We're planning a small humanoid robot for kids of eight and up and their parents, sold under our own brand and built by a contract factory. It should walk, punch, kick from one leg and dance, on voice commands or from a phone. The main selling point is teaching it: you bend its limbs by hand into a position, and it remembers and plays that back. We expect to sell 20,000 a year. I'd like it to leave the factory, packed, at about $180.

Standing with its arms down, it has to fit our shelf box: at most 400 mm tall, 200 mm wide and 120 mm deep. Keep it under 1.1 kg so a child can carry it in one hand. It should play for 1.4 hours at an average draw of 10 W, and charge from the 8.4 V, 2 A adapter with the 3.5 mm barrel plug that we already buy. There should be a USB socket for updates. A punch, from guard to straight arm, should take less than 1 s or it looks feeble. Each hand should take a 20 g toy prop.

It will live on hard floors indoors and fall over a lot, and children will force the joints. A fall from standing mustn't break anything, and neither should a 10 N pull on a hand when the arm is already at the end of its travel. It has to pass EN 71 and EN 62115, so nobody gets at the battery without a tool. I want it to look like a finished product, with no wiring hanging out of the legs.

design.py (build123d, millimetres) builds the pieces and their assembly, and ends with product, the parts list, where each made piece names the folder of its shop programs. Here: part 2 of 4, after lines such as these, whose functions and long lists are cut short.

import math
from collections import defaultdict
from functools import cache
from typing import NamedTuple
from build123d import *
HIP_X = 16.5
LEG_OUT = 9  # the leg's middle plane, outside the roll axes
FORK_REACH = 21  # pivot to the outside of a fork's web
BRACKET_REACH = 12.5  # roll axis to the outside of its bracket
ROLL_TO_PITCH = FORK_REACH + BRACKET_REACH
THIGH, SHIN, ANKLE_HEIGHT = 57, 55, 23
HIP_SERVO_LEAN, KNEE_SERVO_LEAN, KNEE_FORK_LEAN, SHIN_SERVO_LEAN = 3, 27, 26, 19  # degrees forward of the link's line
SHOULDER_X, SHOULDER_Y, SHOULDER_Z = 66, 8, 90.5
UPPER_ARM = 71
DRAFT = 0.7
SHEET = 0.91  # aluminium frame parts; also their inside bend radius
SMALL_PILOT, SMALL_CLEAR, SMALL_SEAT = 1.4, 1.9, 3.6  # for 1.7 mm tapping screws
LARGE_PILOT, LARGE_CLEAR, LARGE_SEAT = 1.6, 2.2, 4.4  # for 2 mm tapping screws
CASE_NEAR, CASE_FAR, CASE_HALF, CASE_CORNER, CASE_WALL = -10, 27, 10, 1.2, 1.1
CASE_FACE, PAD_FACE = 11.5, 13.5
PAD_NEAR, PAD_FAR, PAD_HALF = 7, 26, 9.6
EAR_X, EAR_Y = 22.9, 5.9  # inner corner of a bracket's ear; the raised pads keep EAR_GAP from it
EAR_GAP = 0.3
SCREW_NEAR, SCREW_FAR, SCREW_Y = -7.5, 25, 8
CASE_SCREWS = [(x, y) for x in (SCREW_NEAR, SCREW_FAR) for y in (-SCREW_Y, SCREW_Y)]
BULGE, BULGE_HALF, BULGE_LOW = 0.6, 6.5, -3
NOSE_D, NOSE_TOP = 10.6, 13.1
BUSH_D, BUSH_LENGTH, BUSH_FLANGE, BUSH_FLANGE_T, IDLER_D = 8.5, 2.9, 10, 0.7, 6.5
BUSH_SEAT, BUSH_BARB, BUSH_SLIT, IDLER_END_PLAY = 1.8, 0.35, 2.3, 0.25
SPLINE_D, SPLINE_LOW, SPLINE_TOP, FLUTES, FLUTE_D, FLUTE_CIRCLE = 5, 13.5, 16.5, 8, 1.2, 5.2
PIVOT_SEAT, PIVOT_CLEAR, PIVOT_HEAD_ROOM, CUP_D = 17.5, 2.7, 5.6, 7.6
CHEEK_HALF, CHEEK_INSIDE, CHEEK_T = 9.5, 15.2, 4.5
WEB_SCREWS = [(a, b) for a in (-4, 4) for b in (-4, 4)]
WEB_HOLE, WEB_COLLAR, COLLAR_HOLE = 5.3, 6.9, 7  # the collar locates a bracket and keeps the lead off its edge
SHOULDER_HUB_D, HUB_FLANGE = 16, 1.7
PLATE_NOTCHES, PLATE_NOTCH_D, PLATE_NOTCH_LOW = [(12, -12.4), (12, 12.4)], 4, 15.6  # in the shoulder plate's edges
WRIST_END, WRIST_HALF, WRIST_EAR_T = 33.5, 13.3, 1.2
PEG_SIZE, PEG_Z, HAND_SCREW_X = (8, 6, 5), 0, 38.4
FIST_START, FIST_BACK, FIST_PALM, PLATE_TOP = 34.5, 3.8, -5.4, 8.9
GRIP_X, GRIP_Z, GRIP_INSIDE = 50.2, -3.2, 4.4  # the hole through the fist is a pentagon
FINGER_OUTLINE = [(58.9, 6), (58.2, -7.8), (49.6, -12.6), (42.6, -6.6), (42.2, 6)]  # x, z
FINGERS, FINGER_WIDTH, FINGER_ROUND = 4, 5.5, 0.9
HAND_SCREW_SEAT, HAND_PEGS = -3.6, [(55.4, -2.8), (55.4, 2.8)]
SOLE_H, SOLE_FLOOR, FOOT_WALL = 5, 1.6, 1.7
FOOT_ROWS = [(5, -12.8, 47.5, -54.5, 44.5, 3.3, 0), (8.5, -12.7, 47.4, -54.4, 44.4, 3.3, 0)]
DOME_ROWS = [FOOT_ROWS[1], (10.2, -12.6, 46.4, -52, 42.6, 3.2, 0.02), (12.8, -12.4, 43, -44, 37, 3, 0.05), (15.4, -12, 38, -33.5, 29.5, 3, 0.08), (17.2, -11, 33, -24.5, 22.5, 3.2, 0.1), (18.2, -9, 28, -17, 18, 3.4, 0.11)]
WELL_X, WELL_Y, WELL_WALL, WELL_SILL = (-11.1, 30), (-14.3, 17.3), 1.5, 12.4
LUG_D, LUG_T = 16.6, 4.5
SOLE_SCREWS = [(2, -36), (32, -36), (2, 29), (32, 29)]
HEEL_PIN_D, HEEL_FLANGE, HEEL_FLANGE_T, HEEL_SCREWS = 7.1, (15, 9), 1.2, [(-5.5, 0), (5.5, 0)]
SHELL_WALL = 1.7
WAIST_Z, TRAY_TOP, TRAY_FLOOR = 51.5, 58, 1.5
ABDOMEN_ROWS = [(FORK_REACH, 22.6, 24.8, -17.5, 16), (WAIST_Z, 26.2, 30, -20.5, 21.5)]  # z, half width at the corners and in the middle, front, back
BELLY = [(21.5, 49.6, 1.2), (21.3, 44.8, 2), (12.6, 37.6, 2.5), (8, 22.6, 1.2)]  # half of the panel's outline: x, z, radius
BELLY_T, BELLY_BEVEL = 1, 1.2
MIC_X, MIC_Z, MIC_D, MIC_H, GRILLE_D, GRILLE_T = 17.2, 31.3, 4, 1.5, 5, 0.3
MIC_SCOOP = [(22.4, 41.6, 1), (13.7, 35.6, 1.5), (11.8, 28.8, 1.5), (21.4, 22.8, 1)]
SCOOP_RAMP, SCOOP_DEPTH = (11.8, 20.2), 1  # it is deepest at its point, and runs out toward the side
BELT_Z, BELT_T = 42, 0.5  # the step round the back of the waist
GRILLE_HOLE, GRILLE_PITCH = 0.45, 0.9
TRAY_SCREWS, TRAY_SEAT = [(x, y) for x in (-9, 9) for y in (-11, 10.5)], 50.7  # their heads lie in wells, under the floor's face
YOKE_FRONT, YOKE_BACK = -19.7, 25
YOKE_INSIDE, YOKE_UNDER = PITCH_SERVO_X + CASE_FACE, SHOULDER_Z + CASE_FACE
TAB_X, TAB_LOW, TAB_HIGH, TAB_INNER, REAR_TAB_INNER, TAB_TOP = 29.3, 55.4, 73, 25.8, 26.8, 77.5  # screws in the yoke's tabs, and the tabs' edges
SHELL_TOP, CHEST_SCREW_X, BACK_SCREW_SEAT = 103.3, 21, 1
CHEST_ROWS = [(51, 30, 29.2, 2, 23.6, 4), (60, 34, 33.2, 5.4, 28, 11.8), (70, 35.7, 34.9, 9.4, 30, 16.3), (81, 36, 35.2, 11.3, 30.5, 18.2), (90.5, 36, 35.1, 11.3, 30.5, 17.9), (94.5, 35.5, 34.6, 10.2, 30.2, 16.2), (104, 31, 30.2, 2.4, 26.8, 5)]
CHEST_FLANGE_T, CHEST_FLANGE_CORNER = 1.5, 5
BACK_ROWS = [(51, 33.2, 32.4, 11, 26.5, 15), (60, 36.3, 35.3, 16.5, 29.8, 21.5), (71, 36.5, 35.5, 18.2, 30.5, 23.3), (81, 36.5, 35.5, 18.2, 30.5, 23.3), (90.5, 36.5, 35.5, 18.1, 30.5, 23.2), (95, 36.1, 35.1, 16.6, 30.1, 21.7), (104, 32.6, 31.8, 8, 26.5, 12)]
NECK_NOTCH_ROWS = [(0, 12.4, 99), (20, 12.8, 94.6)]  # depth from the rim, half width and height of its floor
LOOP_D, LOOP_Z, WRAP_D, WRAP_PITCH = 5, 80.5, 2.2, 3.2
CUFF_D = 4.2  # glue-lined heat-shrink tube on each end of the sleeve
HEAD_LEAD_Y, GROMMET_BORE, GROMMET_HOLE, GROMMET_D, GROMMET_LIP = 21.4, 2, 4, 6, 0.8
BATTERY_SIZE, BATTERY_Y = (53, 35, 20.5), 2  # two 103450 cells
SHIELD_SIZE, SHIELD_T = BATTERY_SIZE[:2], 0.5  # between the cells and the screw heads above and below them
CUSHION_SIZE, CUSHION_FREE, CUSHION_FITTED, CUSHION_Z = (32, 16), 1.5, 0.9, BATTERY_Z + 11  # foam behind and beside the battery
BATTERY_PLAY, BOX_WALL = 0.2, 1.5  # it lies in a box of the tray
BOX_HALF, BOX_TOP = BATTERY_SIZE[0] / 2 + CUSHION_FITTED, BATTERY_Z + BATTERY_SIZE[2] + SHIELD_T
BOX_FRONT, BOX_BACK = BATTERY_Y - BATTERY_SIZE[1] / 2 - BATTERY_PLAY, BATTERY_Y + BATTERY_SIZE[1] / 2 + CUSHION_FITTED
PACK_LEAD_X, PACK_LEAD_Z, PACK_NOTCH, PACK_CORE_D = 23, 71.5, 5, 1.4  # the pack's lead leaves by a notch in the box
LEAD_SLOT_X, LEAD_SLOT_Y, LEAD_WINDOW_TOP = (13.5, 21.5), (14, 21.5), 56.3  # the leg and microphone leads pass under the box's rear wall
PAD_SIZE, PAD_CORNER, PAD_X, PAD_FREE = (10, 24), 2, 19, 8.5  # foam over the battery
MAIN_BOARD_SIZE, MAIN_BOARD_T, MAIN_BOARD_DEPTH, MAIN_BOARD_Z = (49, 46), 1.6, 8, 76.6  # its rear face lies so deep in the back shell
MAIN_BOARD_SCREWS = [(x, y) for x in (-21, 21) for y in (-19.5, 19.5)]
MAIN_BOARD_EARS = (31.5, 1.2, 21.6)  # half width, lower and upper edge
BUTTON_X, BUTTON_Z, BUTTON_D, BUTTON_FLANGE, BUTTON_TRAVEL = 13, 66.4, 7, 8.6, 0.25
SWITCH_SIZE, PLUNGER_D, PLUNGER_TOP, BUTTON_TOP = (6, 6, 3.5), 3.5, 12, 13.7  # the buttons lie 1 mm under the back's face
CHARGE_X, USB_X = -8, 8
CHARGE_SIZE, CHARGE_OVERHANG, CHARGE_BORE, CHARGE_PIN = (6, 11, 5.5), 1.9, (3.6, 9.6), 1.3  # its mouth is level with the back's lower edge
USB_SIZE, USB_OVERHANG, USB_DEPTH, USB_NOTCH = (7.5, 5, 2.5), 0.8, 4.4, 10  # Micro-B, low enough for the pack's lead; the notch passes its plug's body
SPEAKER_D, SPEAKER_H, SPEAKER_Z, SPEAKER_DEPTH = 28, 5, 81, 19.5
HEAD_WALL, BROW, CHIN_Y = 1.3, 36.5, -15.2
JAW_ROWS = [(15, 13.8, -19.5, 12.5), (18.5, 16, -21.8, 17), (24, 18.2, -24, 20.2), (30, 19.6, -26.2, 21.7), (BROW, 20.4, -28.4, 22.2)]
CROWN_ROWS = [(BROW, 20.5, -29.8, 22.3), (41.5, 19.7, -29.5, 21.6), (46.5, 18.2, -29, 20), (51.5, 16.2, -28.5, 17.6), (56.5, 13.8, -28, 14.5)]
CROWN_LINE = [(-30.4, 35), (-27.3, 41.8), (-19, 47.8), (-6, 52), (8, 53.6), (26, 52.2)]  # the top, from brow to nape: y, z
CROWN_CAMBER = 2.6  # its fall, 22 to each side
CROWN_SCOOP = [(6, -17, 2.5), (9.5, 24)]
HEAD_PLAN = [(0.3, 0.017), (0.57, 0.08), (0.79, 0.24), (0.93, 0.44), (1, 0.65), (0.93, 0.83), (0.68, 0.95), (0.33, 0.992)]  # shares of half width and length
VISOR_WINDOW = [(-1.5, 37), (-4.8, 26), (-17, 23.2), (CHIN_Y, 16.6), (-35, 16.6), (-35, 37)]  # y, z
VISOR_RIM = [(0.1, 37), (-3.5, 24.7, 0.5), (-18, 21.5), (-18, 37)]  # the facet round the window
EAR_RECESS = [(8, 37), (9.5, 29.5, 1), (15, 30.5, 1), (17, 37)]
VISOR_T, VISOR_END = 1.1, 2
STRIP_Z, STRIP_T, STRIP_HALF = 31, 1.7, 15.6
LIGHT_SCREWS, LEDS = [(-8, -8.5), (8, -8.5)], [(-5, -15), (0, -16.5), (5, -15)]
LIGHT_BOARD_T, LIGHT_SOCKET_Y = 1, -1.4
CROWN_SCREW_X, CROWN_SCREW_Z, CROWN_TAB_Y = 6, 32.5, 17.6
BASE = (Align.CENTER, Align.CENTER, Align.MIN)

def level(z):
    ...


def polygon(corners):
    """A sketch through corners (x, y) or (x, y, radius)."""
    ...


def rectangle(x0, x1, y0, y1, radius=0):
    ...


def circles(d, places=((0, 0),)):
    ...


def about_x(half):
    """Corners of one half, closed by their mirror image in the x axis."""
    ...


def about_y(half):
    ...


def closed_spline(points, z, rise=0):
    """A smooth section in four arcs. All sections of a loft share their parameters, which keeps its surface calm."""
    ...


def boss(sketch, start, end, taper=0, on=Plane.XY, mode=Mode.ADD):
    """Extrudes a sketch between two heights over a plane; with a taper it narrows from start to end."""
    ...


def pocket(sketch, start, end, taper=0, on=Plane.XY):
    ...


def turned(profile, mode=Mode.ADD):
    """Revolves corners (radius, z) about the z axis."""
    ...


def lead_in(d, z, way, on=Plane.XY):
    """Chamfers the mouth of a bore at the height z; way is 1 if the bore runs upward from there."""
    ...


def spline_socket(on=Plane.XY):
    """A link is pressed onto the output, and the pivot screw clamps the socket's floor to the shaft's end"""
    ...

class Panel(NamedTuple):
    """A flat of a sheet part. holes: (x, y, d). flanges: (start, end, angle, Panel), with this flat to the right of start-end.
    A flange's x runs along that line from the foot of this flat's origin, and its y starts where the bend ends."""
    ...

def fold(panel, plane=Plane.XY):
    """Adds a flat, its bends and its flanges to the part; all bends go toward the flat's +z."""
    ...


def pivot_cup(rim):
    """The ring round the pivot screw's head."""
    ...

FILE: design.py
def make_shoulder_plate():
    """Covers the pitch servo's output and shields the hub."""
    low, top, wall = CASE_FACE + SHEET, 18.5, 1.2
    screws = [place for place in CASE_SCREWS if place[0] < 0]
    with BuildPart() as plate:
        boss(rectangle(-11, 22, -13, 13, 2), low, top, 1)
        fillet(plate.faces().sort_by(Axis.Z)[-1].edges(), 0.9)
        pocket(rectangle(-11 + wall, 22 - wall, wall - 13, 13 - wall, 1), low, top - wall, 1)
        boss(circles(SHOULDER_HUB_D + 2.8), top - wall, PAD_FACE + 0.4, 1)
        for x, y in screws:
            boss(rectangle(-10.3, x + 2.8, y - math.copysign(2.8, y), math.copysign(12.2, y), 0.8), top - wall, low, 1)
        pocket(circles(SHOULDER_HUB_D + 0.5), top, low, 1)
        pocket(circles(SMALL_SEAT + 0.1, screws), top, low + 1, 1)
        pocket(circles(SMALL_CLEAR, screws), low, top)
        pocket(rectangle(19, 23, -PAD_HALF - EAR_GAP, PAD_HALF + EAR_GAP), low, PAD_FACE + 0.2)
        pocket(rectangle(19.4, 23, -4.2, 4.2, 0.5), top, PLATE_NOTCH_LOW)
        pocket(circles(PLATE_NOTCH_D, PLATE_NOTCHES), top, PLATE_NOTCH_LOW, 1)
        pocket(circles(1.6, [(17.5, -9.8), (17.5, 9.8)]), top, top - wall)
    return plate.part


# ================================================================ aluminium frame: the bases of the roll, shin and arm brackets lie on a fork's web, z away from the pivot
BEND = 2 * SHEET  # from the outside of one flat to where the next begins
FLANGE_LINE = CASE_FACE - SHEET
WEB_HOLES = [(0, 0, COLLAR_HOLE), *[(x, y, SMALL_CLEAR) for x, y in WEB_SCREWS]]
END_EARS = [(EAR_X, CASE_HALF, 0.8), (EAR_X, EAR_Y, 1.2), (PAD_FAR + EAR_GAP, EAR_Y, 0.5)]  # in the servo's x and y


def flange_pair(line, low, high, corners, holes=(), flanges=lambda way: (), across="y"):
    """Two flanges that mirror each other, at +-line; corners and holes are given along the base's other axis."""
    pair = []
    for side in (1, -1):
        way = side if across == "y" else -side
        ends = [(u, side * line) if across == "y" else (side * line, u) for u in (low, high)][::way]
        pair.append((*ends, 90, Panel([(way * u, *rest) for u, *rest in corners], [(way * u, *rest) for u, *rest in holes], flanges(way))))
    return pair


def roll_bracket():
    near, far = CASE_NEAR - LEG_OUT, CASE_FAR - LEG_OUT

    def flat(x, y, *rest):
        return x - LEG_OUT, BRACKET_REACH - BEND - y, *rest

    strip, slit = PAD_HALF + EAR_GAP, SCREW_NEAR + 2.3
    edge = [(CASE_FAR, EAR_Y, 1), (EAR_X, EAR_Y, 1.2), (EAR_X, strip, 0.4), (PAD_NEAR - EAR_GAP, strip, 0.4), (PAD_NEAR - EAR_GAP, EAR_Y, 1.2), (slit + 1, EAR_Y, 0.5), (slit + 1, strip, 0.4), (slit, strip, 0.4), (slit, EAR_Y, 1), (CASE_NEAR, EAR_Y, 1)]
    corners = [(near, 0), (far, 0), *[flat(*corner) for corner in edge]]
    holes = [flat(x, SCREW_Y, SMALL_CLEAR) for x in (SCREW_NEAR, SCREW_FAR)]
    return Panel(about_x([(near, FLANGE_LINE), (far, FLANGE_LINE)]), WEB_HOLES, flange_pair(FLANGE_LINE, near, far, corners, holes))


def make_roll_bracket():
    with BuildPart() as bracket:
        fold(roll_bracket())
    return bracket.part


THIGH_WEB_Y, THIGH_WEB_Z = 8.6, (-45, -29.8)
BRIDGE_LINE, BRIDGE_END = CASE_FAR + 1, -5.5  # in the knee servo's x and y
BRIDGE_GAP = 0.5  # between its two halves


def thigh_bracket():
    """Its base closes the back of the thigh, x running up; its flanges join the two servos end to end, and fold into a bridge over the knee servo's end."""

    def on_servo(origin, lean, way):
        along = Vector(-math.sin(math.radians(lean)), way * math.cos(math.radians(lean)))
        back = Vector(math.cos(math.radians(lean)), way * math.sin(math.radians(lean)))

        def flat(x, y, *rest):
            point = Vector(0, origin) + along * x + back * y
            return point.Y, THIGH_WEB_Y - BEND - point.X, *rest

        return flat

    hip, knee = on_servo(0, HIP_SERVO_LEAN, -1), on_servo(-THIGH, KNEE_SERVO_LEAN, 1)
    low, high = THIGH_WEB_Z
    ears = about_x(END_EARS)
    corners = [(low, 0), knee(8.5, CASE_HALF, 0.5), knee(EAR_X, CASE_HALF, 0.5), *[knee(*corner) for corner in ears[1:]], knee(BRIDGE_LINE, -CASE_HALF), knee(BRIDGE_LINE, BRIDGE_END + 1.2, 0.5), knee(CASE_FAR + 3, BRIDGE_END + 1.2, 0.8)]
    corners += [hip(CASE_FAR + 2.5, -CASE_HALF, 1), *[hip(*corner) for corner in ears[::-1]], hip(EAR_X + 3.6, CASE_HALF, 0.5), (high, 0.4), (high, 0)]
    holes = [flat(SCREW_FAR, y, SMALL_CLEAR) for flat in (hip, knee) for y in (-SCREW_Y, SCREW_Y)]

    def half_bridge(way):
        start, end = [(way * u, v) for u, v in (knee(BRIDGE_LINE, -CASE_HALF), knee(BRIDGE_LINE, BRIDGE_END))][::way]
        a, b = (Vector(point).dot((Vector(end) - Vector(start)).normalized()) for point in (start, end))
        return [(start, end, 90, Panel([(a, 0), (b, 0), (b, FLANGE_LINE - BRIDGE_GAP / 2), (a, FLANGE_LINE - BRIDGE_GAP / 2)]))]

    return Panel(about_x([(low, FLANGE_LINE), (high, FLANGE_LINE)]), [((low + high) / 2, 0, 3)], flange_pair(FLANGE_LINE, low, high, corners, holes, half_bridge))


def make_thigh_bracket():
    with BuildPart() as bracket:
        fold(thigh_bracket())
    return bracket.part


SHIN_KINK = KNEE_FORK_LEAN + SHIN_SERVO_LEAN
SHIN_COVER_SCREW = (33.2, 6.2)  # in the shin servo's x, and forward of its middle


def on_shin_servo(x, y, *rest):
    """From the shin servo's length and forward offset to the bracket's x (forward) and z."""
    lean, kink = math.radians(KNEE_FORK_LEAN), math.radians(SHIN_KINK)
    return -SHIN * math.sin(lean) + x * math.sin(kink) + y * math.cos(kink), SHIN * math.cos(lean) - FORK_REACH - x * math.cos(kink) + y * math.sin(kink), *rest


SHIN_KINK_Z = on_shin_servo(CASE_FAR, CASE_HALF)[1] - (CHEEK_HALF - on_shin_servo(CASE_FAR, CASE_HALF)[0]) / math.tan(math.radians(SHIN_KINK))


def shin_bracket():
    """A wedge that sets the ankle's pitch servo back from the knee fork."""

    def flat(x, z, *rest):
        return x, z - BEND, *rest

    ears = [flat(*on_shin_servo(*corner)) for corner in [*about_x(END_EARS), (CASE_FAR - 0.2, -CASE_HALF, 0.5)]]
    side = [(-CHEEK_HALF, 0), (CHEEK_HALF, 0), flat(CHEEK_HALF, SHIN_KINK_Z, 1), *ears]
    holes = [flat(*on_shin_servo(x, y), SMALL_CLEAR) for x, y in ((SCREW_FAR, -SCREW_Y), (SCREW_FAR, SCREW_Y), SHIN_COVER_SCREW)]
    return Panel(about_x([(-CHEEK_HALF, FLANGE_LINE), (CHEEK_HALF, FLANGE_LINE)]), WEB_HOLES, flange_pair(FLANGE_LINE, -CHEEK_HALF, CHEEK_HALF, side, holes))


def make_shin_bracket():
    with BuildPart() as bracket:
        fold(shin_bracket())
    return bracket.part


def make_shin_cover():
    """Closes the front of the wedge; drawn with x forward, y along the wedge and z across the leg."""
    wall, end, (x, y) = 1.6, CASE_FAR + BULGE + 0.05, SHIN_COVER_SCREW
    outline = [(CHEEK_HALF - wall, SHEET), (CHEEK_HALF, SHEET), (CHEEK_HALF, SHIN_KINK_Z, 1), on_shin_servo(end, CASE_HALF), on_shin_servo(end, CASE_HALF - wall)]
    outline += [on_shin_servo(x - 2.2, CASE_HALF - wall), on_shin_servo(x - 2.2, y - 2.2, 2), on_shin_servo(x + 2.2, y - 2.2, 2), (CHEEK_HALF - wall, SHIN_KINK_Z - 1.2)]
    with BuildPart() as cover:
        boss(polygon(outline), 0, CASE_FACE, 0.55)
        pocket(circles(SMALL_PILOT, [on_shin_servo(x, y)]), CASE_FACE, 4)
        pocket(rectangle(6, 10, 0, BEND + 0.1), FLANGE_LINE - 0.1, CASE_FACE)  # clears the bend
        mirror(about=Plane.XY)
    return cover.part


def arm_bracket():
    """A box from the elbow fork up to the shoulder roll servo."""
    top, side_line = UPPER_ARM - FORK_REACH - BEND, CASE_HALF - BEND
    face = [(CASE_HALF, 0), *[(y, top - x, radius) for x, y, radius in END_EARS]]
    side = about_y([(CASE_FACE - 0.1, 0), (CASE_FACE - 0.1, top - CASE_FAR - BULGE - 0.1, 0.5)])
    flanges = flange_pair(side_line, 1 - FLANGE_LINE, FLANGE_LINE - 1, side, across="x")
    flanges += flange_pair(FLANGE_LINE, 1 - side_line, side_line - 1, about_y(face), [(y, top - SCREW_FAR, SMALL_CLEAR) for y in (-SCREW_Y, SCREW_Y)])
    quarter = [(side_line, FLANGE_LINE - 1), (side_line - 1, FLANGE_LINE - 1), (side_line - 1, FLANGE_LINE)]
    return Panel(about_x(about_y(quarter)), WEB_HOLES, flanges)


def make_arm_bracket():
    with BuildPart() as bracket:
        fold(arm_bracket())
    return bracket.part


def yoke():
    """The trunk's frame, upside down: its top carries the neck servo, its sides the shoulder servos."""
    line, top = YOKE_INSIDE - SHEET, YOKE_UNDER - SHEET
    pad, nose = PAD_HALF + EAR_GAP, NOSE_D / 2 + EAR_GAP
    window = about_x([(EAR_X, EAR_Y, 1), (EAR_X, pad, 0.5), (PAD_NEAR - EAR_GAP, pad, 1.5), (PAD_NEAR - EAR_GAP, EAR_Y, 0.5), (-nose, EAR_Y, 5)])  # in a servo's x and y
    mouth = SHOULDER_Y - YOKE_FRONT
    window = [(mouth, EAR_Y, 0.5), *window, (mouth, -EAR_Y, 0.5)]
    front, back = YOKE_FRONT + BEND, YOKE_BACK - BEND
    low, high = top - TRAY_TOP, top - TAB_TOP
    side = [(YOKE_FRONT, 0), *[(SHOULDER_Y - x, top - SHOULDER_Z - y, radius) for x, y, radius in window], (YOKE_FRONT, high - 1, 0.5), (front, high - 1), (front, low), (back, low), (back, high - 1), (YOKE_BACK, high - 1, 0.5), (YOKE_BACK, 0)]
    side_holes = [(SHOULDER_Y - x, top - SHOULDER_Z - y, SMALL_CLEAR) for x, y in CASE_SCREWS]

    def tab(way, edge, inner, notch, upper_screw):
        corners = [(TAB_TOP, line), (TRAY_TOP, line), (WAIST_Z + 0.5, 31.5, 1), (WAIST_Z + 0.5, inner, 1), *notch]
        holes = [(TAB_LOW, TAB_X, LARGE_CLEAR), (TAB_HIGH, upper_screw, LARGE_CLEAR)]
        corners, holes = ([(top - z, line - x, *rest) for z, x, *rest in points] for points in (corners, holes))
        return flange_pair(abs(edge), high, low, corners, holes, across="x")[way * edge < 0]

    def tabs(way):
        reach = CHEST_SCREW_X - 3.5
        return [tab(way, front, TAB_INNER, [(TAB_HIGH - 4, TAB_INNER, 1), (TAB_HIGH - 4, reach, 1), (TAB_TOP, reach, 1)], CHEST_SCREW_X), tab(way, back, REAR_TAB_INNER, [(TAB_TOP, REAR_TAB_INNER, 1)], TAB_X)]

    corners = [(line, YOKE_FRONT), (line, YOKE_BACK), (-line, YOKE_BACK), (-line, YOKE_FRONT), *[(-y, SHOULDER_Y - x, radius) for x, y, radius in window]]
    holes = [(0, HEAD_LEAD_Y, GROMMET_HOLE), *[(y, SHOULDER_Y - x, SMALL_CLEAR) for x, y in CASE_SCREWS]]  # the head's lead passes behind the servo
    return Panel(corners, holes, flange_pair(line, YOKE_FRONT, YOKE_BACK, side, side_holes, tabs, across="x"))


def make_yoke():
    with BuildPart() as frame:
        fold(yoke())
    return frame.part


# ================================================================ hand
def across_arm(x):
    """A plane across the forearm; its x is the hand's y, its y the hand's z."""
    return Plane.YZ.offset(x)


def peg_section(play=0):
    return rectangle(-PEG_SIZE[1] / 2 - play, PEG_SIZE[1] / 2 + play, PEG_Z - PEG_SIZE[2] / 2 - play, PEG_Z + PEG_SIZE[2] / 2 + play, 0.6)


def make_wrist_plate():
    start, on = CASE_FAR + 0.1, across_arm(0)
    with BuildPart() as plate:
        boss(rectangle(-CASE_HALF, CASE_HALF, -WRIST_HALF, WRIST_HALF, 0.6), start, WRIST_END, DRAFT, on)
        pocket(rectangle(1.4 - CASE_HALF, CASE_HALF - 1.4, -CASE_FACE, CASE_FACE, 0.8), start, WRIST_END - 1.6, DRAFT, on)
        for y in (-1, 1):
            for z in (-1, 1):
                boss(rectangle(y * EAR_Y, y * (CASE_HALF - 0.05), z * CASE_FACE, z * (CASE_FACE + WRIST_EAR_T)), start + 0.2, EAR_X, 0.55, on)
        pocket(circles(SMALL_CLEAR, [place for place in CASE_SCREWS if place[0] > 0]), -WRIST_HALF, WRIST_HALF)
        boss(circles(10.5, [(0, PEG_Z)]), WRIST_END, FIST_START, on=on)
        boss(peg_section(), FIST_START, FIST_START + PEG_SIZE[0], DRAFT, on)  # keyed
        pocket(circles(SMALL_CLEAR, [(HAND_SCREW_X, 0)]), -WRIST_HALF, WRIST_HALF)
    return plate.part


def grip_section(radius, corner):
    """The pentagon inside the curled fingers, with its flat side at the back of the hand."""
    turns = [math.radians(-90 + 72 * k) for k in range(5)]
    return polygon([(GRIP_X + radius * math.cos(t), GRIP_Z + radius * math.sin(t), corner) for t in turns])


def along_grip(y):
    return Plane.XZ.offset(-y)


def grip_hole(side):
    """Half of the hole through the fist, with its funnel mouth."""
    half = FINGERS * FINGER_WIDTH / 2
    rows = [(0, GRIP_INSIDE - 0.5), (half - 2.4, GRIP_INSIDE), (half + 0.1, GRIP_INSIDE + 1.6)]
    return Solid.make_loft([(along_grip(side * y) * grip_section(radius, 0.7)).wire() for y, radius in rows], ruled=True)


@cache
def make_left_fist():
    """The left fist; its thumb lies at -y."""
    half, screw = FINGERS * FINGER_WIDTH / 2, [(HAND_SCREW_X, 0)]
    groove, finger = (polygon([(GRIP_X + (x - GRIP_X) * size, GRIP_Z + (z - GRIP_Z) * size, 1.2) for x, z in FINGER_OUTLINE]) for size in (0.91, 1))
    with BuildPart() as fist:
        rows = [(k * FINGER_WIDTH - half + y, section) for k in range(FINGERS) for y, section in ((0, groove), (FINGER_ROUND, finger), (FINGER_WIDTH - FINGER_ROUND, finger))]
        loft([along_grip(y) * section for y, section in [*rows, (half, groove)]], ruled=True)
        boss(polygon(about_x([(FIST_START, 6.6, 1), (41, 9.6), (45, 9.6)])), FIST_BACK + 0.2, FIST_PALM, 2)  # palm
        boss(polygon([(38.4, FIST_BACK + 0.2), (43.4, FIST_BACK + 0.2), (44.2, -6.4), (41, -6.4, 1)]), 6, half - 0.3, on=Plane.XZ)  # ball of the thumb
        boss(polygon([(40.7, -10.4, 0.8), (46, -10.4), (46, -1.6), (41.4, -1.6, 1.2)]), FIST_PALM + 0.2, -9.8, 8)  # thumb
        pocket(rectangle(FIST_START - 1, 62, -half - 1, half + 1), FIST_BACK, FIST_BACK + 3)
        add([grip_hole(1), grip_hole(-1)], mode=Mode.SUBTRACT)
        pocket(peg_section(0.08), FIST_START, FIST_START + PEG_SIZE[0] + 0.2, DRAFT, across_arm(0))
        pocket(circles(SMALL_SEAT, screw), FIST_PALM - 1, HAND_SCREW_SEAT, DRAFT)
        pocket(circles(SMALL_CLEAR, screw), HAND_SCREW_SEAT, PEG_Z)
        pocket(circles(4.1, screw), FIST_BACK, PEG_Z + 1)
        pocket(circles(2.1, HAND_PEGS), FIST_BACK, FIST_BACK - 2.2)
        for side in (-1, 1):  # cored under the plate
            pocket(polygon([(36.6, side * 4), (43, side * 4), (43, side * 7.6), (40.6, side * 7.4), (36.6, side * 5.4)]), FIST_BACK, FIST_PALM + 2, 1)
    return fist.part


def make_right_fist():
    with BuildPart() as fist:
        mirror(make_left_fist(), about=Plane.XZ)
    return fist.part


def hand_plate_body(inset):
    """The shield over the back of the hand: its outline, cut by a barrel across the hand."""
    outline = [(FIST_START + 0.1 + inset, 7.4 - inset, 1.6), (45.5, 12.3 - inset, 5), (59.6 - inset, 11.6 - inset, 3 - inset)]
    top = PLATE_TOP - inset
    with BuildPart(mode=Mode.PRIVATE) as body:
        boss(polygon(about_x(outline)), FIST_BACK, PLATE_TOP + 1, 4)
        with BuildSketch(Plane.XZ):
            with BuildLine():
                ThreePointArc((30, top - 2.4), (47, top), (64, top - 2.2))
                Polyline((64, top - 2.2), (64, 0), (30, 0), (30, top - 2.4))
            make_face()
        extrude(amount=15, both=True, mode=Mode.INTERSECT)
    return body.part

def make_hand_plate():
    screw = [(HAND_SCREW_X, 0)]
    with BuildPart() as plate:
        add(hand_plate_body(0))
        fillet(plate.faces().filter_by(GeomType.CYLINDER).sort_by(SortBy.AREA)[-1].edges(), 0.9)
        add(hand_plate_body(1.3), mode=Mode.SUBTRACT)
        boss(circles(4, screw), PLATE_TOP - 1.4, PEG_Z + PEG_SIZE[2] / 2, DRAFT)
        boss(circles(2, HAND_PEGS), PLATE_TOP - 1.2, FIST_BACK - 2, DRAFT)
        pocket(circles(SMALL_PILOT, screw), PEG_Z, PLATE_TOP - 1.7)
    return plate.part


# ================================================================ foot
def foot_section(row, inset=0, drop=0):
    z, x0, x1, y0, y1, fullness, rise = row
    a, b, points = (x1 - x0) / 2 - inset, (y1 - y0) / 2 - inset, []
    for k in range(24):
        c, s = math.cos(k * math.pi / 12), math.sin(k * math.pi / 12)
        scale = (abs(c) ** fullness + abs(s) ** fullness) ** (-1 / fullness)
        points.append(((x0 + x1) / 2 + a * c * scale, (y0 + y1) / 2 + b * s * scale))
    return closed_spline(points, z - drop, rise)


@cache
def foot_body(wall=0):
    """The domed outside of the left foot, or with a wall the room inside it."""
    count = len(DOME_ROWS) - 1
    dome = [foot_section(row, wall * (1 - 0.1 * k), wall * (0.45 + 0.55 * min(2 * k / count, 1))) for k, row in enumerate(DOME_ROWS)]
    with BuildPart(mode=Mode.PRIVATE) as body:
        loft([foot_section(FOOT_ROWS[0], wall), dome[0]], ruled=True)
        loft(dome)
    return body.part


def well(grow=0):
    """The opening in which the ankle servo rocks."""
    return rectangle(WELL_X[0], WELL_X[1] + grow, WELL_Y[0] - grow, WELL_Y[1] + grow, 1 + grow / 2)


def ankle_plane():
    """Its z runs forward along the ankle roll axis, as the servo's does."""
    return Plane((0, 0, ANKLE_HEIGHT), (1, 0, 0), (0, -1, 0))


def lug_section(inset, foot=-9):
    with BuildSketch() as sketch:
        with BuildLine():
            r = LUG_D / 2 - inset
            ThreePointArc((r, 0.1), (0, r), (-r, 0.1))
            Polyline((-r, 0.1), (-r - 0.2, foot), (r + 0.2, foot), (r, 0.1))
        make_face()
    return sketch.sketch


@cache
def make_left_foot():
    with BuildPart() as foot:
        top, on = ANKLE_HEIGHT, ankle_plane()
        add(foot_body())
        with BuildPart(mode=Mode.PRIVATE) as room:
            add(foot_body(FOOT_WALL))
            pocket(rectangle(-20, WELL_X[1] + WELL_WALL + 0.2, WELL_Y[0] - WELL_WALL - 0.2, WELL_Y[1] + WELL_WALL + 0.2, 2), top, SOLE_H, DRAFT)
            pocket(circles(5, SOLE_SCREWS), top, SOLE_H, DRAFT)
        loft([on.offset(-WELL_Y[0] + z) * lug_section(inset) for z, inset in ((-0.5, 0), (1.6, 0.15), (3.3, 1.1), (LUG_T, 3.2))])
        # The rear lug has a flat face for the heel pin's flange
        loft([on.offset(-WELL_Y[1] - z) * lug_section(inset) for z, inset in ((-0.5, 0), (LUG_T - 0.6, 0.15), (LUG_T, 0.7))], ruled=True)
        add(room.part, mode=Mode.SUBTRACT)
        pocket(well(), ANKLE_HEIGHT + LUG_D / 2 + 0.5, SOLE_H, 0.6)
        pocket(polygon(about_x([(-20, 14.1), (-LUG_D / 2 - 0.6, 14.1)])), top + 1, WELL_SILL, 0.6)
        boss(polygon([(-4.8, WELL_Y[0] - 0.5), (4.8, WELL_Y[0] - 0.5), (4.8, -SPLINE_LOW - 0.1, 0.4), (-4.8, -SPLINE_LOW - 0.1, 0.4)]), SOLE_H, ANKLE_HEIGHT + 4.6, 0.6)
        spline_socket(on)
        pocket(lug_section(3.7, -4.4), -WELL_Y[0] + LUG_T - 0.4, -WELL_Y[0] + LUG_T + 0.1, on=on)
        pocket(circles(CUP_D + 0.1), PIVOT_SEAT, 30, on=on)
        pocket(circles(HEEL_PIN_D), 0, -WELL_Y[1] - LUG_T, on=on)
        lead_in(HEEL_PIN_D, -WELL_Y[1] - LUG_T, 1, on)
        pocket(circles(SMALL_PILOT, HEEL_SCREWS), 0, -WELL_Y[1] - LUG_T, on=on)
        pocket(circles(LARGE_PILOT, SOLE_SCREWS), SOLE_H, SOLE_H + 5.6, 0.55)
    return foot.part


def make_right_foot():
    with BuildPart() as foot:
        mirror(make_left_foot(), about=Plane.YZ)
    return foot.part


@cache
def make_left_sole():
    with BuildPart() as sole:
        rim = FOOT_ROWS[0]
        loft([foot_section(rim, 0.5, SOLE_H), foot_section(rim, 0.15, SOLE_H - 0.5), foot_section(rim)], ruled=True)
        loft([foot_section(rim, FOOT_WALL + 0.1, SOLE_H - SOLE_FLOOR), foot_section(rim, FOOT_WALL)], ruled=True, mode=Mode.SUBTRACT)
        # Ribs under the well's walls, and the screw seats
        for y in (WELL_Y[0] - 1, WELL_Y[1] + 1):
            boss(rectangle(-11.5, 46.2, y - 0.55, y + 0.55), SOLE_FLOOR, SOLE_H, DRAFT)
        boss(circles(7, SOLE_SCREWS), SOLE_FLOOR, SOLE_H, DRAFT)
        pocket(circles(LARGE_SEAT, SOLE_SCREWS), 0, SOLE_H - 1.4, DRAFT)
        pocket(circles(LARGE_CLEAR, SOLE_SCREWS), 0, SOLE_H)
    return sole.part


def make_right_sole():
    with BuildPart() as sole:
        mirror(make_left_sole(), about=Plane.YZ)
    return sole.part


def make_pivot_cup():
    with BuildPart() as cup:
        pivot_cup(-WELL_Y[0] + LUG_T + 0.2)
    return cup.part


def make_heel_pin():
    """The ankle's idler; two screws clamp its flange to the rear lug"""
    face, seat = -WELL_Y[1] - LUG_T, HEEL_PIN_D / 2 - 0.1
    shoulder, end = -CASE_FACE - BUSH_FLANGE_T - IDLER_END_PLAY, BUSH_LENGTH - CASE_FACE - 0.3
    with BuildPart() as pin:
        with BuildSketch(level(face)):
            SlotOverall(*HEEL_FLANGE)
            add(circles(SMALL_CLEAR, HEEL_SCREWS), mode=Mode.SUBTRACT)
        extrude(amount=-HEEL_FLANGE_T)
        turned([(1.9, face), (seat, face), (seat - 0.04, -WELL_Y[1]), (seat - 0.09, shoulder), (IDLER_D / 2, shoulder), (IDLER_D / 2 - 0.04, end - 0.3), (IDLER_D / 2 - 0.2, end), (2.1, end)])
    return pin.part


# ================================================================ trunk
def abdomen_section(z, inset=0, swell=0):
    (z0, *low), (z1, *high) = ABDOMEN_ROWS
    corner, middle, front, back = [a + (b - a) * (z - z0) / (z1 - z0) for a, b in zip(low, high)]
    half = [(corner - inset, front + inset, 2.6 - inset / 2), (middle - inset, (front + back) / 2, 45), (corner - inset + swell, back - inset + swell, 2.6 - inset / 2)]
    return level(z) * polygon(about_y(half))


def belly_plane():
    """On the abdomen's front, facing forward; x and y are the trunk's x and, nearly, z."""
    (z0, _, _, y0, _), (z1, _, _, y1, _) = ABDOMEN_ROWS
    slope = (y1 - y0) / (z1 - z0)
    return Plane((0, y0 - slope * z0, 0), (1, 0, 0), (0, -1, slope))


def microphone_plane(x):
    """On a microphone's back, facing forward."""
    return Plane(belly_plane().from_local_coords((x, MIC_Z, -0.8)) + (0, MIC_H + 0.3, 0), (1, 0, 0), (0, -1, 0))


def belly_outline(grow):
    with BuildSketch() as sketch:
        add(polygon(about_y(BELLY)))
        offset(amount=grow)
    return sketch.sketch


def make_abdomen():
    floor, post, on = FORK_REACH + SHELL_WALL, TRAY_SEAT - TRAY_FLOOR, belly_plane()
    mics = [(-MIC_X, MIC_Z), (MIC_X, MIC_Z)]
    with BuildPart() as abdomen:
        loft([abdomen_section(FORK_REACH), abdomen_section(WAIST_Z)], ruled=True)
        loft([abdomen_section(z, 0.3, BELT_T + 0.3) for z in (BELT_Z, WAIST_Z)], ruled=True)
        with BuildPart(mode=Mode.PRIVATE) as room:
            loft([abdomen_section(floor, SHELL_WALL), abdomen_section(WAIST_Z, SHELL_WALL)], ruled=True)
            pocket(rectangle(-30, 30, 0, 60), 0, -SHELL_WALL - 1.3, on=on)  # the front is thicker, for its recesses
            pocket(circles(5.6, TRAY_SCREWS), floor, post, DRAFT)
        add(room.part, mode=Mode.SUBTRACT)
        pocket(polygon(about_y(BELLY)), 0.1, -BELLY_T - 0.3, 6, on)
        loft([on.offset(z) * belly_outline(grow) for z, grow in ((0.05, BELLY_BEVEL), (-0.45, -0.2))], ruled=True, mode=Mode.SUBTRACT)
        for side in (-1, 1):
            with BuildPart(mode=Mode.PRIVATE) as scoop:
                boss(polygon([(side * x, z, radius) for x, z, radius in MIC_SCOOP]), 0.1, -SCOOP_DEPTH, 35, on)
                point, run_out = (side * x for x in SCOOP_RAMP)
                boss(polygon([(point, -SCOOP_DEPTH), (2 * run_out - point, SCOOP_DEPTH), (point, SCOOP_DEPTH)]), 0, -WAIST_Z, on=Plane(on.origin, on.x_dir, -on.y_dir), mode=Mode.INTERSECT)
            add(scoop.part, mode=Mode.SUBTRACT)
        pocket(circles(GRILLE_D + 0.1, mics), 0, -0.5 - GRILLE_T, on=on)
        for x, _ in mics:
            pocket(circles(MIC_D + 0.05), 3, -3, on=microphone_plane(x))
        # Posts for the tray, cored from below, and the holes of the hip forks
        pocket(circles(2.9, TRAY_SCREWS), FORK_REACH, post - 7, DRAFT)
        pocket(circles(LARGE_PILOT, TRAY_SCREWS), floor, WAIST_Z)
        for hip in (-HIP_X, HIP_X):
            pocket(circles(SMALL_CLEAR, [(hip + x, y) for x, y in WEB_SCREWS]), FORK_REACH, floor)
            pocket(circles(COLLAR_HOLE, [(hip, 0)]), FORK_REACH, floor)
    return abdomen.part


def make_belly_panel():
    with BuildPart() as panel:
        boss(belly_outline(-0.2), -BELLY_T - 0.3, -0.3)
    return panel.part


def grille_holes():
    return [(GRILLE_PITCH * (i + j / 2), GRILLE_PITCH * j * math.sqrt(3) / 2) for i in range(-2, 3) for j in range(-2, 3) if abs(i + j) < 3]


def make_grille():
    with BuildPart() as grille:
        boss(circles(GRILLE_D), 0, GRILLE_T)
        pocket(circles(GRILLE_HOLE, grille_holes()), 0, GRILLE_T)
    return grille.part


def make_microphone():
    with BuildPart() as capsule:
        Cylinder(MIC_D / 2, MIC_H, align=BASE)
        boss(circles(0.9, [(-0.85, 0), (0.85, 0)]), 0, -0.2)
    return capsule.part


TRAY_FRONT, TRAY_BACK = YOKE_FRONT + SHEET, YOKE_BACK - SHEET


def lead_window(side):
    return rectangle(*(side * x for x in LEAD_SLOT_X), WAIST_Z + TRAY_FLOOR, LEAD_WINDOW_TOP)


def make_tray():
    """The floor of the trunk: it carries the battery, and the yoke and the back shell are screwed to it."""
    floor, side = WAIST_Z + TRAY_FLOOR, YOKE_INSIDE + SHEET
    with BuildPart() as tray:
        boss(polygon(about_y([(31, WAIST_Z), (side - 0.05, TRAY_TOP - 0.8), (side, TRAY_TOP)])), -TRAY_FRONT, -TRAY_BACK, on=Plane.XZ)
        loft([level(z) * rectangle(-x, x, TRAY_FRONT + wall, TRAY_BACK - wall) for z, x, wall in ((floor, 30.4, 1.6), (TRAY_TOP, side - 1.5, 1.5))], ruled=True, mode=Mode.SUBTRACT)
        # The battery lies on the flat floor, in a box whose front and rear walls are ribbed
        pocket(rectangle(-REAR_TAB_INNER, REAR_TAB_INNER, TRAY_BACK - 3, TRAY_BACK + 1), TRAY_TOP, floor)
        boss(rectangle(-BOX_HALF - BOX_WALL, BOX_HALF + BOX_WALL, BOX_FRONT - 1.35, BOX_BACK + BOX_WALL), floor, BOX_TOP, 0.55)
        boss(rectangle(-BOX_HALF, BOX_HALF, TRAY_FRONT + 0.6, BOX_FRONT - 0.6), floor, TRAY_TOP, DRAFT)
        for x in (-11, 0, 11):
            boss(rectangle(x - 0.65, x + 0.65, TRAY_FRONT + 0.3, TRAY_BACK - 0.1), floor, BOX_TOP - 0.5, 0.55)
        for way in (-1, 1):  # screw posts
            x0, x1 = way * REAR_TAB_INNER, way * (TAB_X + 2.3)
            boss(rectangle(x0, x1, TRAY_FRONT + 0.6, TRAY_FRONT + 6.4), floor - 0.3, TRAY_TOP, DRAFT)
            loft([level(z) * rectangle(x0 + way * draft, x1 - way * draft, TRAY_BACK - 5.8 + draft, TRAY_BACK) for z, draft in ((floor - 0.3, 0), (TAB_HIGH + 3, 0.3))], ruled=True)
        pocket(rectangle(-BOX_HALF, BOX_HALF, BOX_FRONT, BOX_BACK), floor, TAB_HIGH + 3, -0.55)
        pocket(rectangle(PACK_LEAD_X - PACK_NOTCH / 2, PACK_LEAD_X + PACK_NOTCH / 2, BOX_BACK - 1, TRAY_BACK), BOX_TOP, PACK_LEAD_Z - PACK_NOTCH / 2, DRAFT)
        boss(circles(LARGE_SEAT + 2.6, TRAY_SCREWS), WAIST_Z, TRAY_SEAT - TRAY_FLOOR, DRAFT)
        pocket(circles(LARGE_SEAT, TRAY_SCREWS), floor, TRAY_SEAT, DRAFT)
        for way in (-1, 1):  # pilots and lead ways
            pocket(circles(LARGE_PILOT, [(way * TAB_X, TAB_LOW)]), -TRAY_FRONT, -TRAY_FRONT - 5.6, on=Plane.XZ)
            pocket(circles(LARGE_PILOT, [(way * TAB_X, TAB_LOW), (way * TAB_X, TAB_HIGH)]), -TRAY_BACK, 4.6 - TRAY_BACK, on=Plane.XZ)
            pocket(rectangle(*(way * x for x in LEAD_SLOT_X), *LEAD_SLOT_Y, 1.5), WAIST_Z, floor)
            pocket(lead_window(way), BOX_BACK - 0.5, TRAY_BACK, on=from_rim())
        pocket(circles(LARGE_CLEAR, TRAY_SCREWS), TRAY_SEAT - TRAY_FLOOR, floor)
    return tray.part


def shell_section(row, inset, lean):
    """A level section of the chest or back: y is the depth from the rim. lean thickens the wall where the face slopes."""
    z, rim, side_x, side_y, face_x, face_y = row
    side_y, face_y = max(side_y - inset * lean * 0.75, 0.4), face_y - inset * lean
    half = [(rim - inset, -2), (side_x - inset, side_y, 1.6), (face_x - inset / 2, face_y, 2.4)]
    return level(z) * polygon(about_y(half))


def shell_body(rows, inset=0):
    """The outside of a trunk shell, its rim on y = 0 and its face toward +y; with an inset, the room inside it."""
    sections = [shell_section(row, inset, lean) for row, lean in zip(rows, (1.25, 1.15, 1.05, 1, 1.05, 1.3, 1.4))]
    low, high, depth = WAIST_Z + 0.1 + inset, SHELL_TOP - inset, 26
    fall = depth * math.tan(math.radians(1))
    with BuildPart(mode=Mode.PRIVATE) as body:
        loft(sections[:-1])
        loft(sections[-2:], ruled=True)
        boss(polygon([(0, low), (depth, low + fall), (depth, high - fall), (0, high)]), -40, 40, on=Plane.YZ, mode=Mode.INTERSECT)
    return body.part


def from_rim():
    """Heights over this plane are depths from a shell's rim; its x is the shell's -x, its y the trunk's z."""
    return Plane((0, 0, 0), (-1, 0, 0), (0, 1, 0))


def neck_notch(grow=0):
    """The scoop under the chin."""
    sections = [from_rim().offset(depth) * polygon(about_y([(half + grow, z - grow, 1.2 + grow), (half + 5 + grow, z + 10)])) for depth, half, z in NECK_NOTCH_ROWS]
    return Solid.make_loft([section.wire() for section in sections])


def corner_notch(side, grow=0):
    """Leaves the screws of the yoke's front tabs free."""
    return polygon([(side * (TAB_INNER + 0.4 - grow), 45), (side * (TAB_INNER + 0.4 - grow), TRAY_TOP + 0.6 + grow, 1.2 + grow), (side * 45, TRAY_TOP + 0.6 + grow), (side * 45, 45)])


def make_chest():
    on, screws = from_rim(), [(-CHEST_SCREW_X, TAB_HIGH), (CHEST_SCREW_X, TAB_HIGH)]
    with BuildPart() as chest:
        add(shell_body(CHEST_ROWS))
        # The flat flange beside the dome covers the yoke's front edges
        boss(polygon(about_y([(YOKE_INSIDE + SHEET, TRAY_TOP), (YOKE_INSIDE + SHEET, YOKE_UNDER + SHEET, CHEST_FLANGE_CORNER)])), 0, CHEST_FLANGE_T, 2, on)
        with BuildPart(mode=Mode.PRIVATE) as room:
            add(shell_body(CHEST_ROWS, SHELL_WALL))
            add(neck_notch(SHELL_WALL), mode=Mode.SUBTRACT)
            for side in (-1, 1):
                pocket(corner_notch(side, 1.4), 26, 0, DRAFT, on)
            pocket(circles(4.6, screws), 20, 0, DRAFT, on)
        add(room.part, mode=Mode.SUBTRACT)
        add(neck_notch(), mode=Mode.SUBTRACT)
        for side in (-1, 1):
            pocket(corner_notch(side), 26, 0, DRAFT, on)
        pocket(circles(LARGE_PILOT, screws), 0, 9, on=on)
    return chest.part


def back_screws():
    return [(x, z) for x in (-TAB_X, TAB_X) for z in (TAB_LOW, TAB_HIGH)]


def speaker_slots():
    with BuildSketch() as sketch:
        for step in range(-3, 4):
            with Locations((0, SPEAKER_Z + 3.2 * step)):
                SlotOverall(2 * math.sqrt(11.4**2 - (3.2 * step) ** 2), 1.6)
    return sketch.sketch


def make_back():
    """Holds the main board, the speaker and the buttons"""
    on, posts = from_rim(), [(x, MAIN_BOARD_Z + y) for x, y in MAIN_BOARD_SCREWS]
    with BuildPart() as back:
        add(shell_body(BACK_ROWS))
        with BuildPart(mode=Mode.PRIVATE) as room:
            add(shell_body(BACK_ROWS, SHELL_WALL))
            for x, z in back_screws():
                pocket(rectangle(x - math.copysign(3.7, x), math.copysign(40, x), z - (3.7 if z > TRAY_TOP else 9), z + 3.7, 1), 26, 0, DRAFT, on)
            pocket(circles(4.6, posts), 26, MAIN_BOARD_DEPTH, DRAFT, on)
            with BuildSketch(on.offset(26)):
                with Locations((0, SPEAKER_Z)):
                    Circle(SPEAKER_D / 2)
                    Circle(SPEAKER_D / 2 - 1.8, mode=Mode.SUBTRACT)
            extrude(amount=SPEAKER_DEPTH - 26, mode=Mode.SUBTRACT)
        add(room.part, mode=Mode.SUBTRACT)
        pocket(circles(LARGE_SEAT + 0.4, back_screws()), 26, BACK_SCREW_SEAT, DRAFT, on)
        pocket(circles(LARGE_CLEAR, back_screws()), 0, 2, on=on)
        pocket(circles(LARGE_PILOT, posts), MAIN_BOARD_DEPTH, MAIN_BOARD_DEPTH + 5.5, on=on)
        pocket(speaker_slots(), SPEAKER_DEPTH + 0.5, 26, on=on)
        pocket(circles(BUTTON_D + 0.5, [(-BUTTON_X, BUTTON_Z), (BUTTON_X, BUTTON_Z)]), 16, 26, on=on)
        # Notches in the rim: charging socket, data socket, and the two cable loops
        for x, half, depth in ((CHARGE_X, 4.2, MAIN_BOARD_DEPTH), (USB_X, 5.6, USB_NOTCH)):
            pocket(rectangle(-x - half, -x + half, WAIST_Z - 2, WAIST_Z + 3), 0, depth, DRAFT, on)
        pocket(polygon(about_x([(-1, CUFF_D / 2 + 0.15), (CUFF_D, CUFF_D / 2 + 0.05, 1.9)])), -40, 40, on=Plane((0, 0, LOOP_Z), (0, 1, 0), (1, 0, 0)))
    return back.part


def main_board_outline():
    x, y = MAIN_BOARD_SIZE[0] / 2, MAIN_BOARD_SIZE[1] / 2
    ear, low, high = MAIN_BOARD_EARS
    return about_y([(x, -y, 2), (x, low, 1), (ear, low, 1), (ear, high, 1), (x + 2, high), (x, y)])


def make_main_board():
    with BuildPart() as board:
        boss(polygon(main_board_outline()), 0, MAIN_BOARD_T)
        pocket(circles(LARGE_CLEAR, MAIN_BOARD_SCREWS), 0, MAIN_BOARD_T)
    return board.part


def edge_socket_body(size, overhang):
    """A socket on the main board's lower edge, which is its x axis; the plug comes from -y."""
    width, length, height = size
    boss(rectangle(-width / 2, width / 2, -overhang, length - overhang), 0, height)


def make_charging_socket():
    (bore, depth), middle = CHARGE_BORE, [(0, CHARGE_SIZE[2] / 2)]
    with BuildPart() as socket:
        edge_socket_body(CHARGE_SIZE, CHARGE_OVERHANG)
        pocket(circles(bore, middle), CHARGE_OVERHANG - depth, CHARGE_OVERHANG, on=Plane.XZ)
        boss(circles(CHARGE_PIN, middle), CHARGE_OVERHANG - depth - 0.1, CHARGE_OVERHANG - 1, on=Plane.XZ)
    return socket.part


def make_usb_socket():
    with BuildPart() as socket:
        edge_socket_body(USB_SIZE, USB_OVERHANG)
        pocket(polygon(about_y([(2.7, 0.3), (3.45, 1.1), (3.45, 2.2)])), USB_OVERHANG - USB_DEPTH, USB_OVERHANG, on=Plane.XZ)
        boss(rectangle(-1.85, 1.85, 1.3, 1.9), USB_OVERHANG - USB_DEPTH - 0.1, USB_OVERHANG - 0.6, on=Plane.XZ)
    return socket.part


def make_switch():
    with BuildPart() as body:
        Box(*SWITCH_SIZE, align=BASE)
        pocket(circles(PLUNGER_D + 0.06), SWITCH_SIZE[2], 1.5 - BUTTON_TRAVEL)
    return body.part


def make_plunger():
    with BuildPart() as plunger:
        boss(circles(PLUNGER_D), 1.5, PLUNGER_TOP)
    return plunger.part


def make_button():
    """Its flange keeps it behind the back shell."""
    rim, top, bore = PLUNGER_TOP - 2.4, BUTTON_TOP, PLUNGER_D / 2 + 0.05
    with BuildPart() as button:
        turned([(0, PLUNGER_TOP), (bore, PLUNGER_TOP), (bore, rim + 0.3), (bore + 0.3, rim), (BUTTON_FLANGE / 2, rim), (BUTTON_FLANGE / 2, rim + 1.8), (BUTTON_D / 2, rim + 1.8), (BUTTON_D / 2 - 0.1, top, 0.7), (0, top)])
    return button.part


def make_speaker():
    rim = SPEAKER_D / 2
    with BuildPart() as speaker:
        turned([(0, -1), (4.9, -2), (rim - 2, -0.6), (rim - 2, 0), (rim, 0), (rim, -1.1), (rim - 2.3, -1.1), (11.4, -3.1), (6.75, -3.1), (6.75, -SPEAKER_H), (0, -SPEAKER_H)])
    return speaker.part


def make_grommet():
    bore, groove, lip = GROMMET_BORE / 2, GROMMET_HOLE / 2, GROMMET_D / 2
    with BuildPart() as grommet:
        turned([(bore, -GROMMET_LIP), (lip, -GROMMET_LIP, 0.5), (lip, 0), (groove, 0), (groove, SHEET), (lip, SHEET), (lip, SHEET + GROMMET_LIP, 0.5), (bore, SHEET + GROMMET_LIP)])
    return grommet.part


def make_battery():
    with BuildPart() as pack:
        Box(*BATTERY_SIZE, align=BASE)
        fillet(pack.edges().filter_by(Axis.X), 1.5)
    return pack.part


def make_battery_shield():
    with BuildPart() as shield:
        with BuildSketch():
            RectangleRounded(*SHIELD_SIZE, PAD_CORNER)
        extrude(amount=SHIELD_T)
    return shield.part


def make_battery_pad():
    with BuildPart() as pad:
        with BuildSketch():
            RectangleRounded(*PAD_SIZE, PAD_CORNER)
        extrude(amount=PAD_FREE)
    return pad.part


def make_battery_cushion():
    with BuildPart() as cushion:
        with BuildSketch():
            RectangleRounded(*CUSHION_SIZE, PAD_CORNER)
        extrude(amount=CUSHION_FREE)
    return cushion.part


# ================================================================ head
def head_section(row, inset=0):
    z, half, front, back = row
    half, front, back = half - inset, front + inset, back - inset
    side = [(half * x, front + (back - front) * y) for x, y in HEAD_PLAN]
    return closed_spline([(0, back), *[(-x, y) for x, y in side[::-1]], (0, front), *side], z)


@cache
def jaw_body(inset=0):
    """The lower half of the head, or the same form further in. Its walls lean most at the chin."""
    with BuildPart(mode=Mode.PRIVATE) as body:
        loft([head_section(row, inset * lean) for row, lean in zip(JAW_ROWS, (1.25, 1.15, 1.05, 1, 1))])
    return body.part


@cache
def crown_body(inset=0):
    """The helmet's sides, cut by its cambered top; where they meet runs the crease."""
    with BuildPart(mode=Mode.PRIVATE) as body:
        loft([head_section(row, inset * 1.1) for row in CROWN_ROWS])
        add(under_crown(inset), mode=Mode.INTERSECT)
    return body.part


def under_crown(drop):
    sections = []
    for x, fall in ((-22, CROWN_CAMBER), (0, 0), (22, CROWN_CAMBER)):
        line = [Vector(x, y + drop * max(0.9 - 0.3 * k, 0), z - fall - drop * min(0.5 + 0.2 * k, 1)) for k, (y, z) in enumerate(CROWN_LINE)]
        corners = [line[-1], Vector(x, line[-1].Y, 20), Vector(x, line[0].Y, 20), line[0]]
        sections.append(Wire([Edge.make_spline(line), *[Edge.make_line(a, b) for a, b in zip(corners, corners[1:])]]))
    return Solid.make_loft(sections)


JAW_FLOOR = JAW_ROWS[0][0] + 1.5


def nape(z):
    """The y of the drafted face on which the crown's tabs meet the jaw."""
    return CROWN_TAB_Y + (z - CROWN_SCREW_Z) * math.tan(math.radians(DRAFT))


def make_jaw():
    chin, rear = JAW_ROWS[0][0], Plane.XZ
    screws = [(-CROWN_SCREW_X, CROWN_SCREW_Z), (CROWN_SCREW_X, CROWN_SCREW_Z)]
    with BuildPart() as jaw:
        add(jaw_body())
        with BuildPart(mode=Mode.PRIVATE) as room:
            add(jaw_body(HEAD_WALL))
            pocket(rectangle(-30, 30, -40, 40), 0, JAW_FLOOR)
            # Hub, posts for the light, stops behind the visor and the flat for the crown's screws
            pocket(circles(8.4), JAW_FLOOR, PIVOT_SEAT)
            pocket(circles(4.2, LIGHT_SCREWS), JAW_FLOOR, STRIP_Z, DRAFT)
            for side in (-1, 1):
                loft([level(z) * rectangle(side * x, side * 22, VISOR_END + 0.1 + draft, VISOR_END + 1.6 - draft) for z, x, draft in ((JAW_FLOOR, 11.4, 0), (BROW, 17.2, 0.22))], ruled=True, mode=Mode.SUBTRACT)
            loft([level(z) * rectangle(-half, half, nape(z), 26) for z, half in ((JAW_FLOOR, 9.7), (BROW, 9.4))], ruled=True, mode=Mode.SUBTRACT)
        add(room.part, mode=Mode.SUBTRACT)
        pocket(polygon(VISOR_WINDOW) - rectangle(-11, 0, 0, STRIP_Z), -25, 25, on=Plane.YZ)
        for start in (-25, 12):
            pocket(polygon(VISOR_WINDOW), start, start + 13, on=Plane.YZ)
        with BuildPart(mode=Mode.PRIVATE) as lip:  # the visor comes down in front of the floor
            boss(rectangle(-20, 20, -30, CHIN_Y), chin, JAW_FLOOR + 0.3)
            extrude(head_section(JAW_ROWS[0], 1.25 * (HEAD_WALL + VISOR_T + 0.2)), 3, dir=(0, 0, 1), mode=Mode.SUBTRACT)
        add(lip.part, mode=Mode.SUBTRACT)
        with BuildPart(mode=Mode.PRIVATE) as ears:
            boss(polygon(EAR_RECESS), -25, 25, on=Plane.YZ)
            for side in (-1, 1):
                boss(polygon(VISOR_RIM), side * 10, side * 25, on=Plane.YZ)
            add(jaw_body(0.35), mode=Mode.SUBTRACT)
        add(ears.part, mode=Mode.SUBTRACT)
        boss(circles(8.4), chin, SPLINE_LOW)
        spline_socket()
        pocket(rectangle(-4, 4, 6, 9.5, 1.5), chin, JAW_FLOOR)
        pocket(circles(SMALL_PILOT, LIGHT_SCREWS), STRIP_Z, STRIP_Z - 8, 0.55)
        pocket(circles(SMALL_CLEAR, screws), -CROWN_TAB_Y + 1, -30, on=rear)
        pocket(circles(SMALL_SEAT, screws), -CROWN_TAB_Y - 1.2, -30, on=rear)
    return jaw.part


def make_crown():
    with BuildPart() as crown:
        add(crown_body())
        with BuildPart(mode=Mode.PRIVATE) as scoop:
            boss(polygon(about_y(CROWN_SCOOP)), 44, 60)
            add(under_crown(0.45), mode=Mode.SUBTRACT)
        add(scoop.part, mode=Mode.SUBTRACT)
        add(crown_body(HEAD_WALL + 0.3), mode=Mode.SUBTRACT)
        with BuildPart(mode=Mode.PRIVATE) as tabs:  # the screws from the nape draw them against the jaw
            for x in (-CROWN_SCREW_X, CROWN_SCREW_X):
                loft([level(z) * rectangle(x - half, x + half, nape(z) - depth, nape(z)) for z, half, depth in ((CROWN_SCREW_Z - 2.4, 1.8, 3.7), (56, 2.1, 4.3))], ruled=True)
                pocket(circles(SMALL_PILOT, [(x, CROWN_SCREW_Z)]), -30, 0, on=Plane.XZ)
            with BuildPart(mode=Mode.PRIVATE) as outside:
                boss(rectangle(-12, 12, 10, 22), BROW + 1, 58)
                add(crown_body(0.9), mode=Mode.SUBTRACT)
            add(outside.part, mode=Mode.SUBTRACT)
        add(tabs.part)
    return crown.part


def visor_side():
    """The visor seen from the side: its wings stand on the jaw's floor."""
    return polygon([(-40, 14), (CHIN_Y - 0.1, 14), (CHIN_Y - 0.1, JAW_FLOOR), (VISOR_END, JAW_FLOOR), (VISOR_END + 0.22, BROW + 1), (-40, BROW + 1)])


def make_visor():
    with BuildPart() as visor:
        add(jaw_body(HEAD_WALL + 0.1))
        add(jaw_body(HEAD_WALL + 0.1 + VISOR_T), mode=Mode.SUBTRACT)
        boss(visor_side(), -30, 30, on=Plane.YZ, mode=Mode.INTERSECT)
        pocket(rectangle(-STRIP_HALF - 0.1, STRIP_HALF + 0.1, STRIP_Z - 0.05, STRIP_Z + STRIP_T + 0.05), 4, 40, on=Plane.XZ)
    return visor.part


def make_light_guide():
    """The LEDs stand in its holes; their light leaves by its front edge, which shows through the visor."""
    row = (STRIP_Z, *JAW_ROWS[3][1:])
    with BuildPart() as guide:
        extrude(head_section(row, HEAD_WALL - 0.1), STRIP_T, dir=(0, 0, 1))
        boss(rectangle(-STRIP_HALF, STRIP_HALF, -40, -5), STRIP_Z, STRIP_Z + STRIP_T, mode=Mode.INTERSECT)
        for x, y in LEDS:
            pocket(rectangle(x - 1.7, x + 1.7, y - 1.1, y + 1.1, 0.4), STRIP_Z, STRIP_Z + STRIP_T)
        pocket(circles(SMALL_CLEAR, LIGHT_SCREWS), STRIP_Z, STRIP_Z + STRIP_T)
    return guide.part


def light_board_outline():
    return about_y([(7.6, -19, 1), (11.5, -13, 1), (11.5, 1.8, 1)])


def make_light_board():
    with BuildPart() as board:
        boss(polygon(light_board_outline()), 0, LIGHT_BOARD_T)
        pocket(circles(SMALL_CLEAR, LIGHT_SCREWS), 0, LIGHT_BOARD_T)
    return board.part


X, Y, Z = Vector(1, 0, 0), Vector(0, 1, 0), Vector(0, 0, 1)


def frame(origin, x_dir, z_dir):
    return Plane(origin, x_dir, z_dir).location


def way(at, direction):
    """A direction of a frame, as seen from the floor."""
    return (at * Pos(direction)).position - at.position


def leaning(up, lean):
    """Up (1) or down (-1), leaning forward by so many degrees."""
    return Vector(0, -math.sin(math.radians(lean)), up * math.cos(math.radians(lean)))


def leg_frames(trunk, side, roll, pitch, knee):
    """The links of one leg, and the two ankle angles that keep its sole level."""
    hip = trunk * Pos(side * HIP_X, 0, 0) * Rot(0, -side * roll, 0)
    thigh = hip * Pos(side * LEG_OUT, 0, -ROLL_TO_PITCH) * Rot(-pitch, 0, 0)
    shin = thigh * Pos(0, 0, -THIGH) * Rot(knee, 0, 0)
    ankle_pitch = math.degrees(math.atan2(way(shin, Y).Z, way(shin, Z).Z))
    ankle = shin * Pos(0, 0, -SHIN) * Rot(-ankle_pitch, 0, 0)
    ankle_roll = side * math.degrees(math.atan2(way(ankle, X).Z, way(ankle, Z).Z))
    foot = ankle * Pos(-side * LEG_OUT, 0, -ROLL_TO_PITCH) * Rot(0, side * ankle_roll, 0) * Pos(0, 0, -ANKLE_HEIGHT)
    return {"hip": hip, "thigh": thigh, "shin": shin, "ankle": ankle, "foot": foot}, {"ankle pitch": ankle_pitch, "ankle roll": ankle_roll}
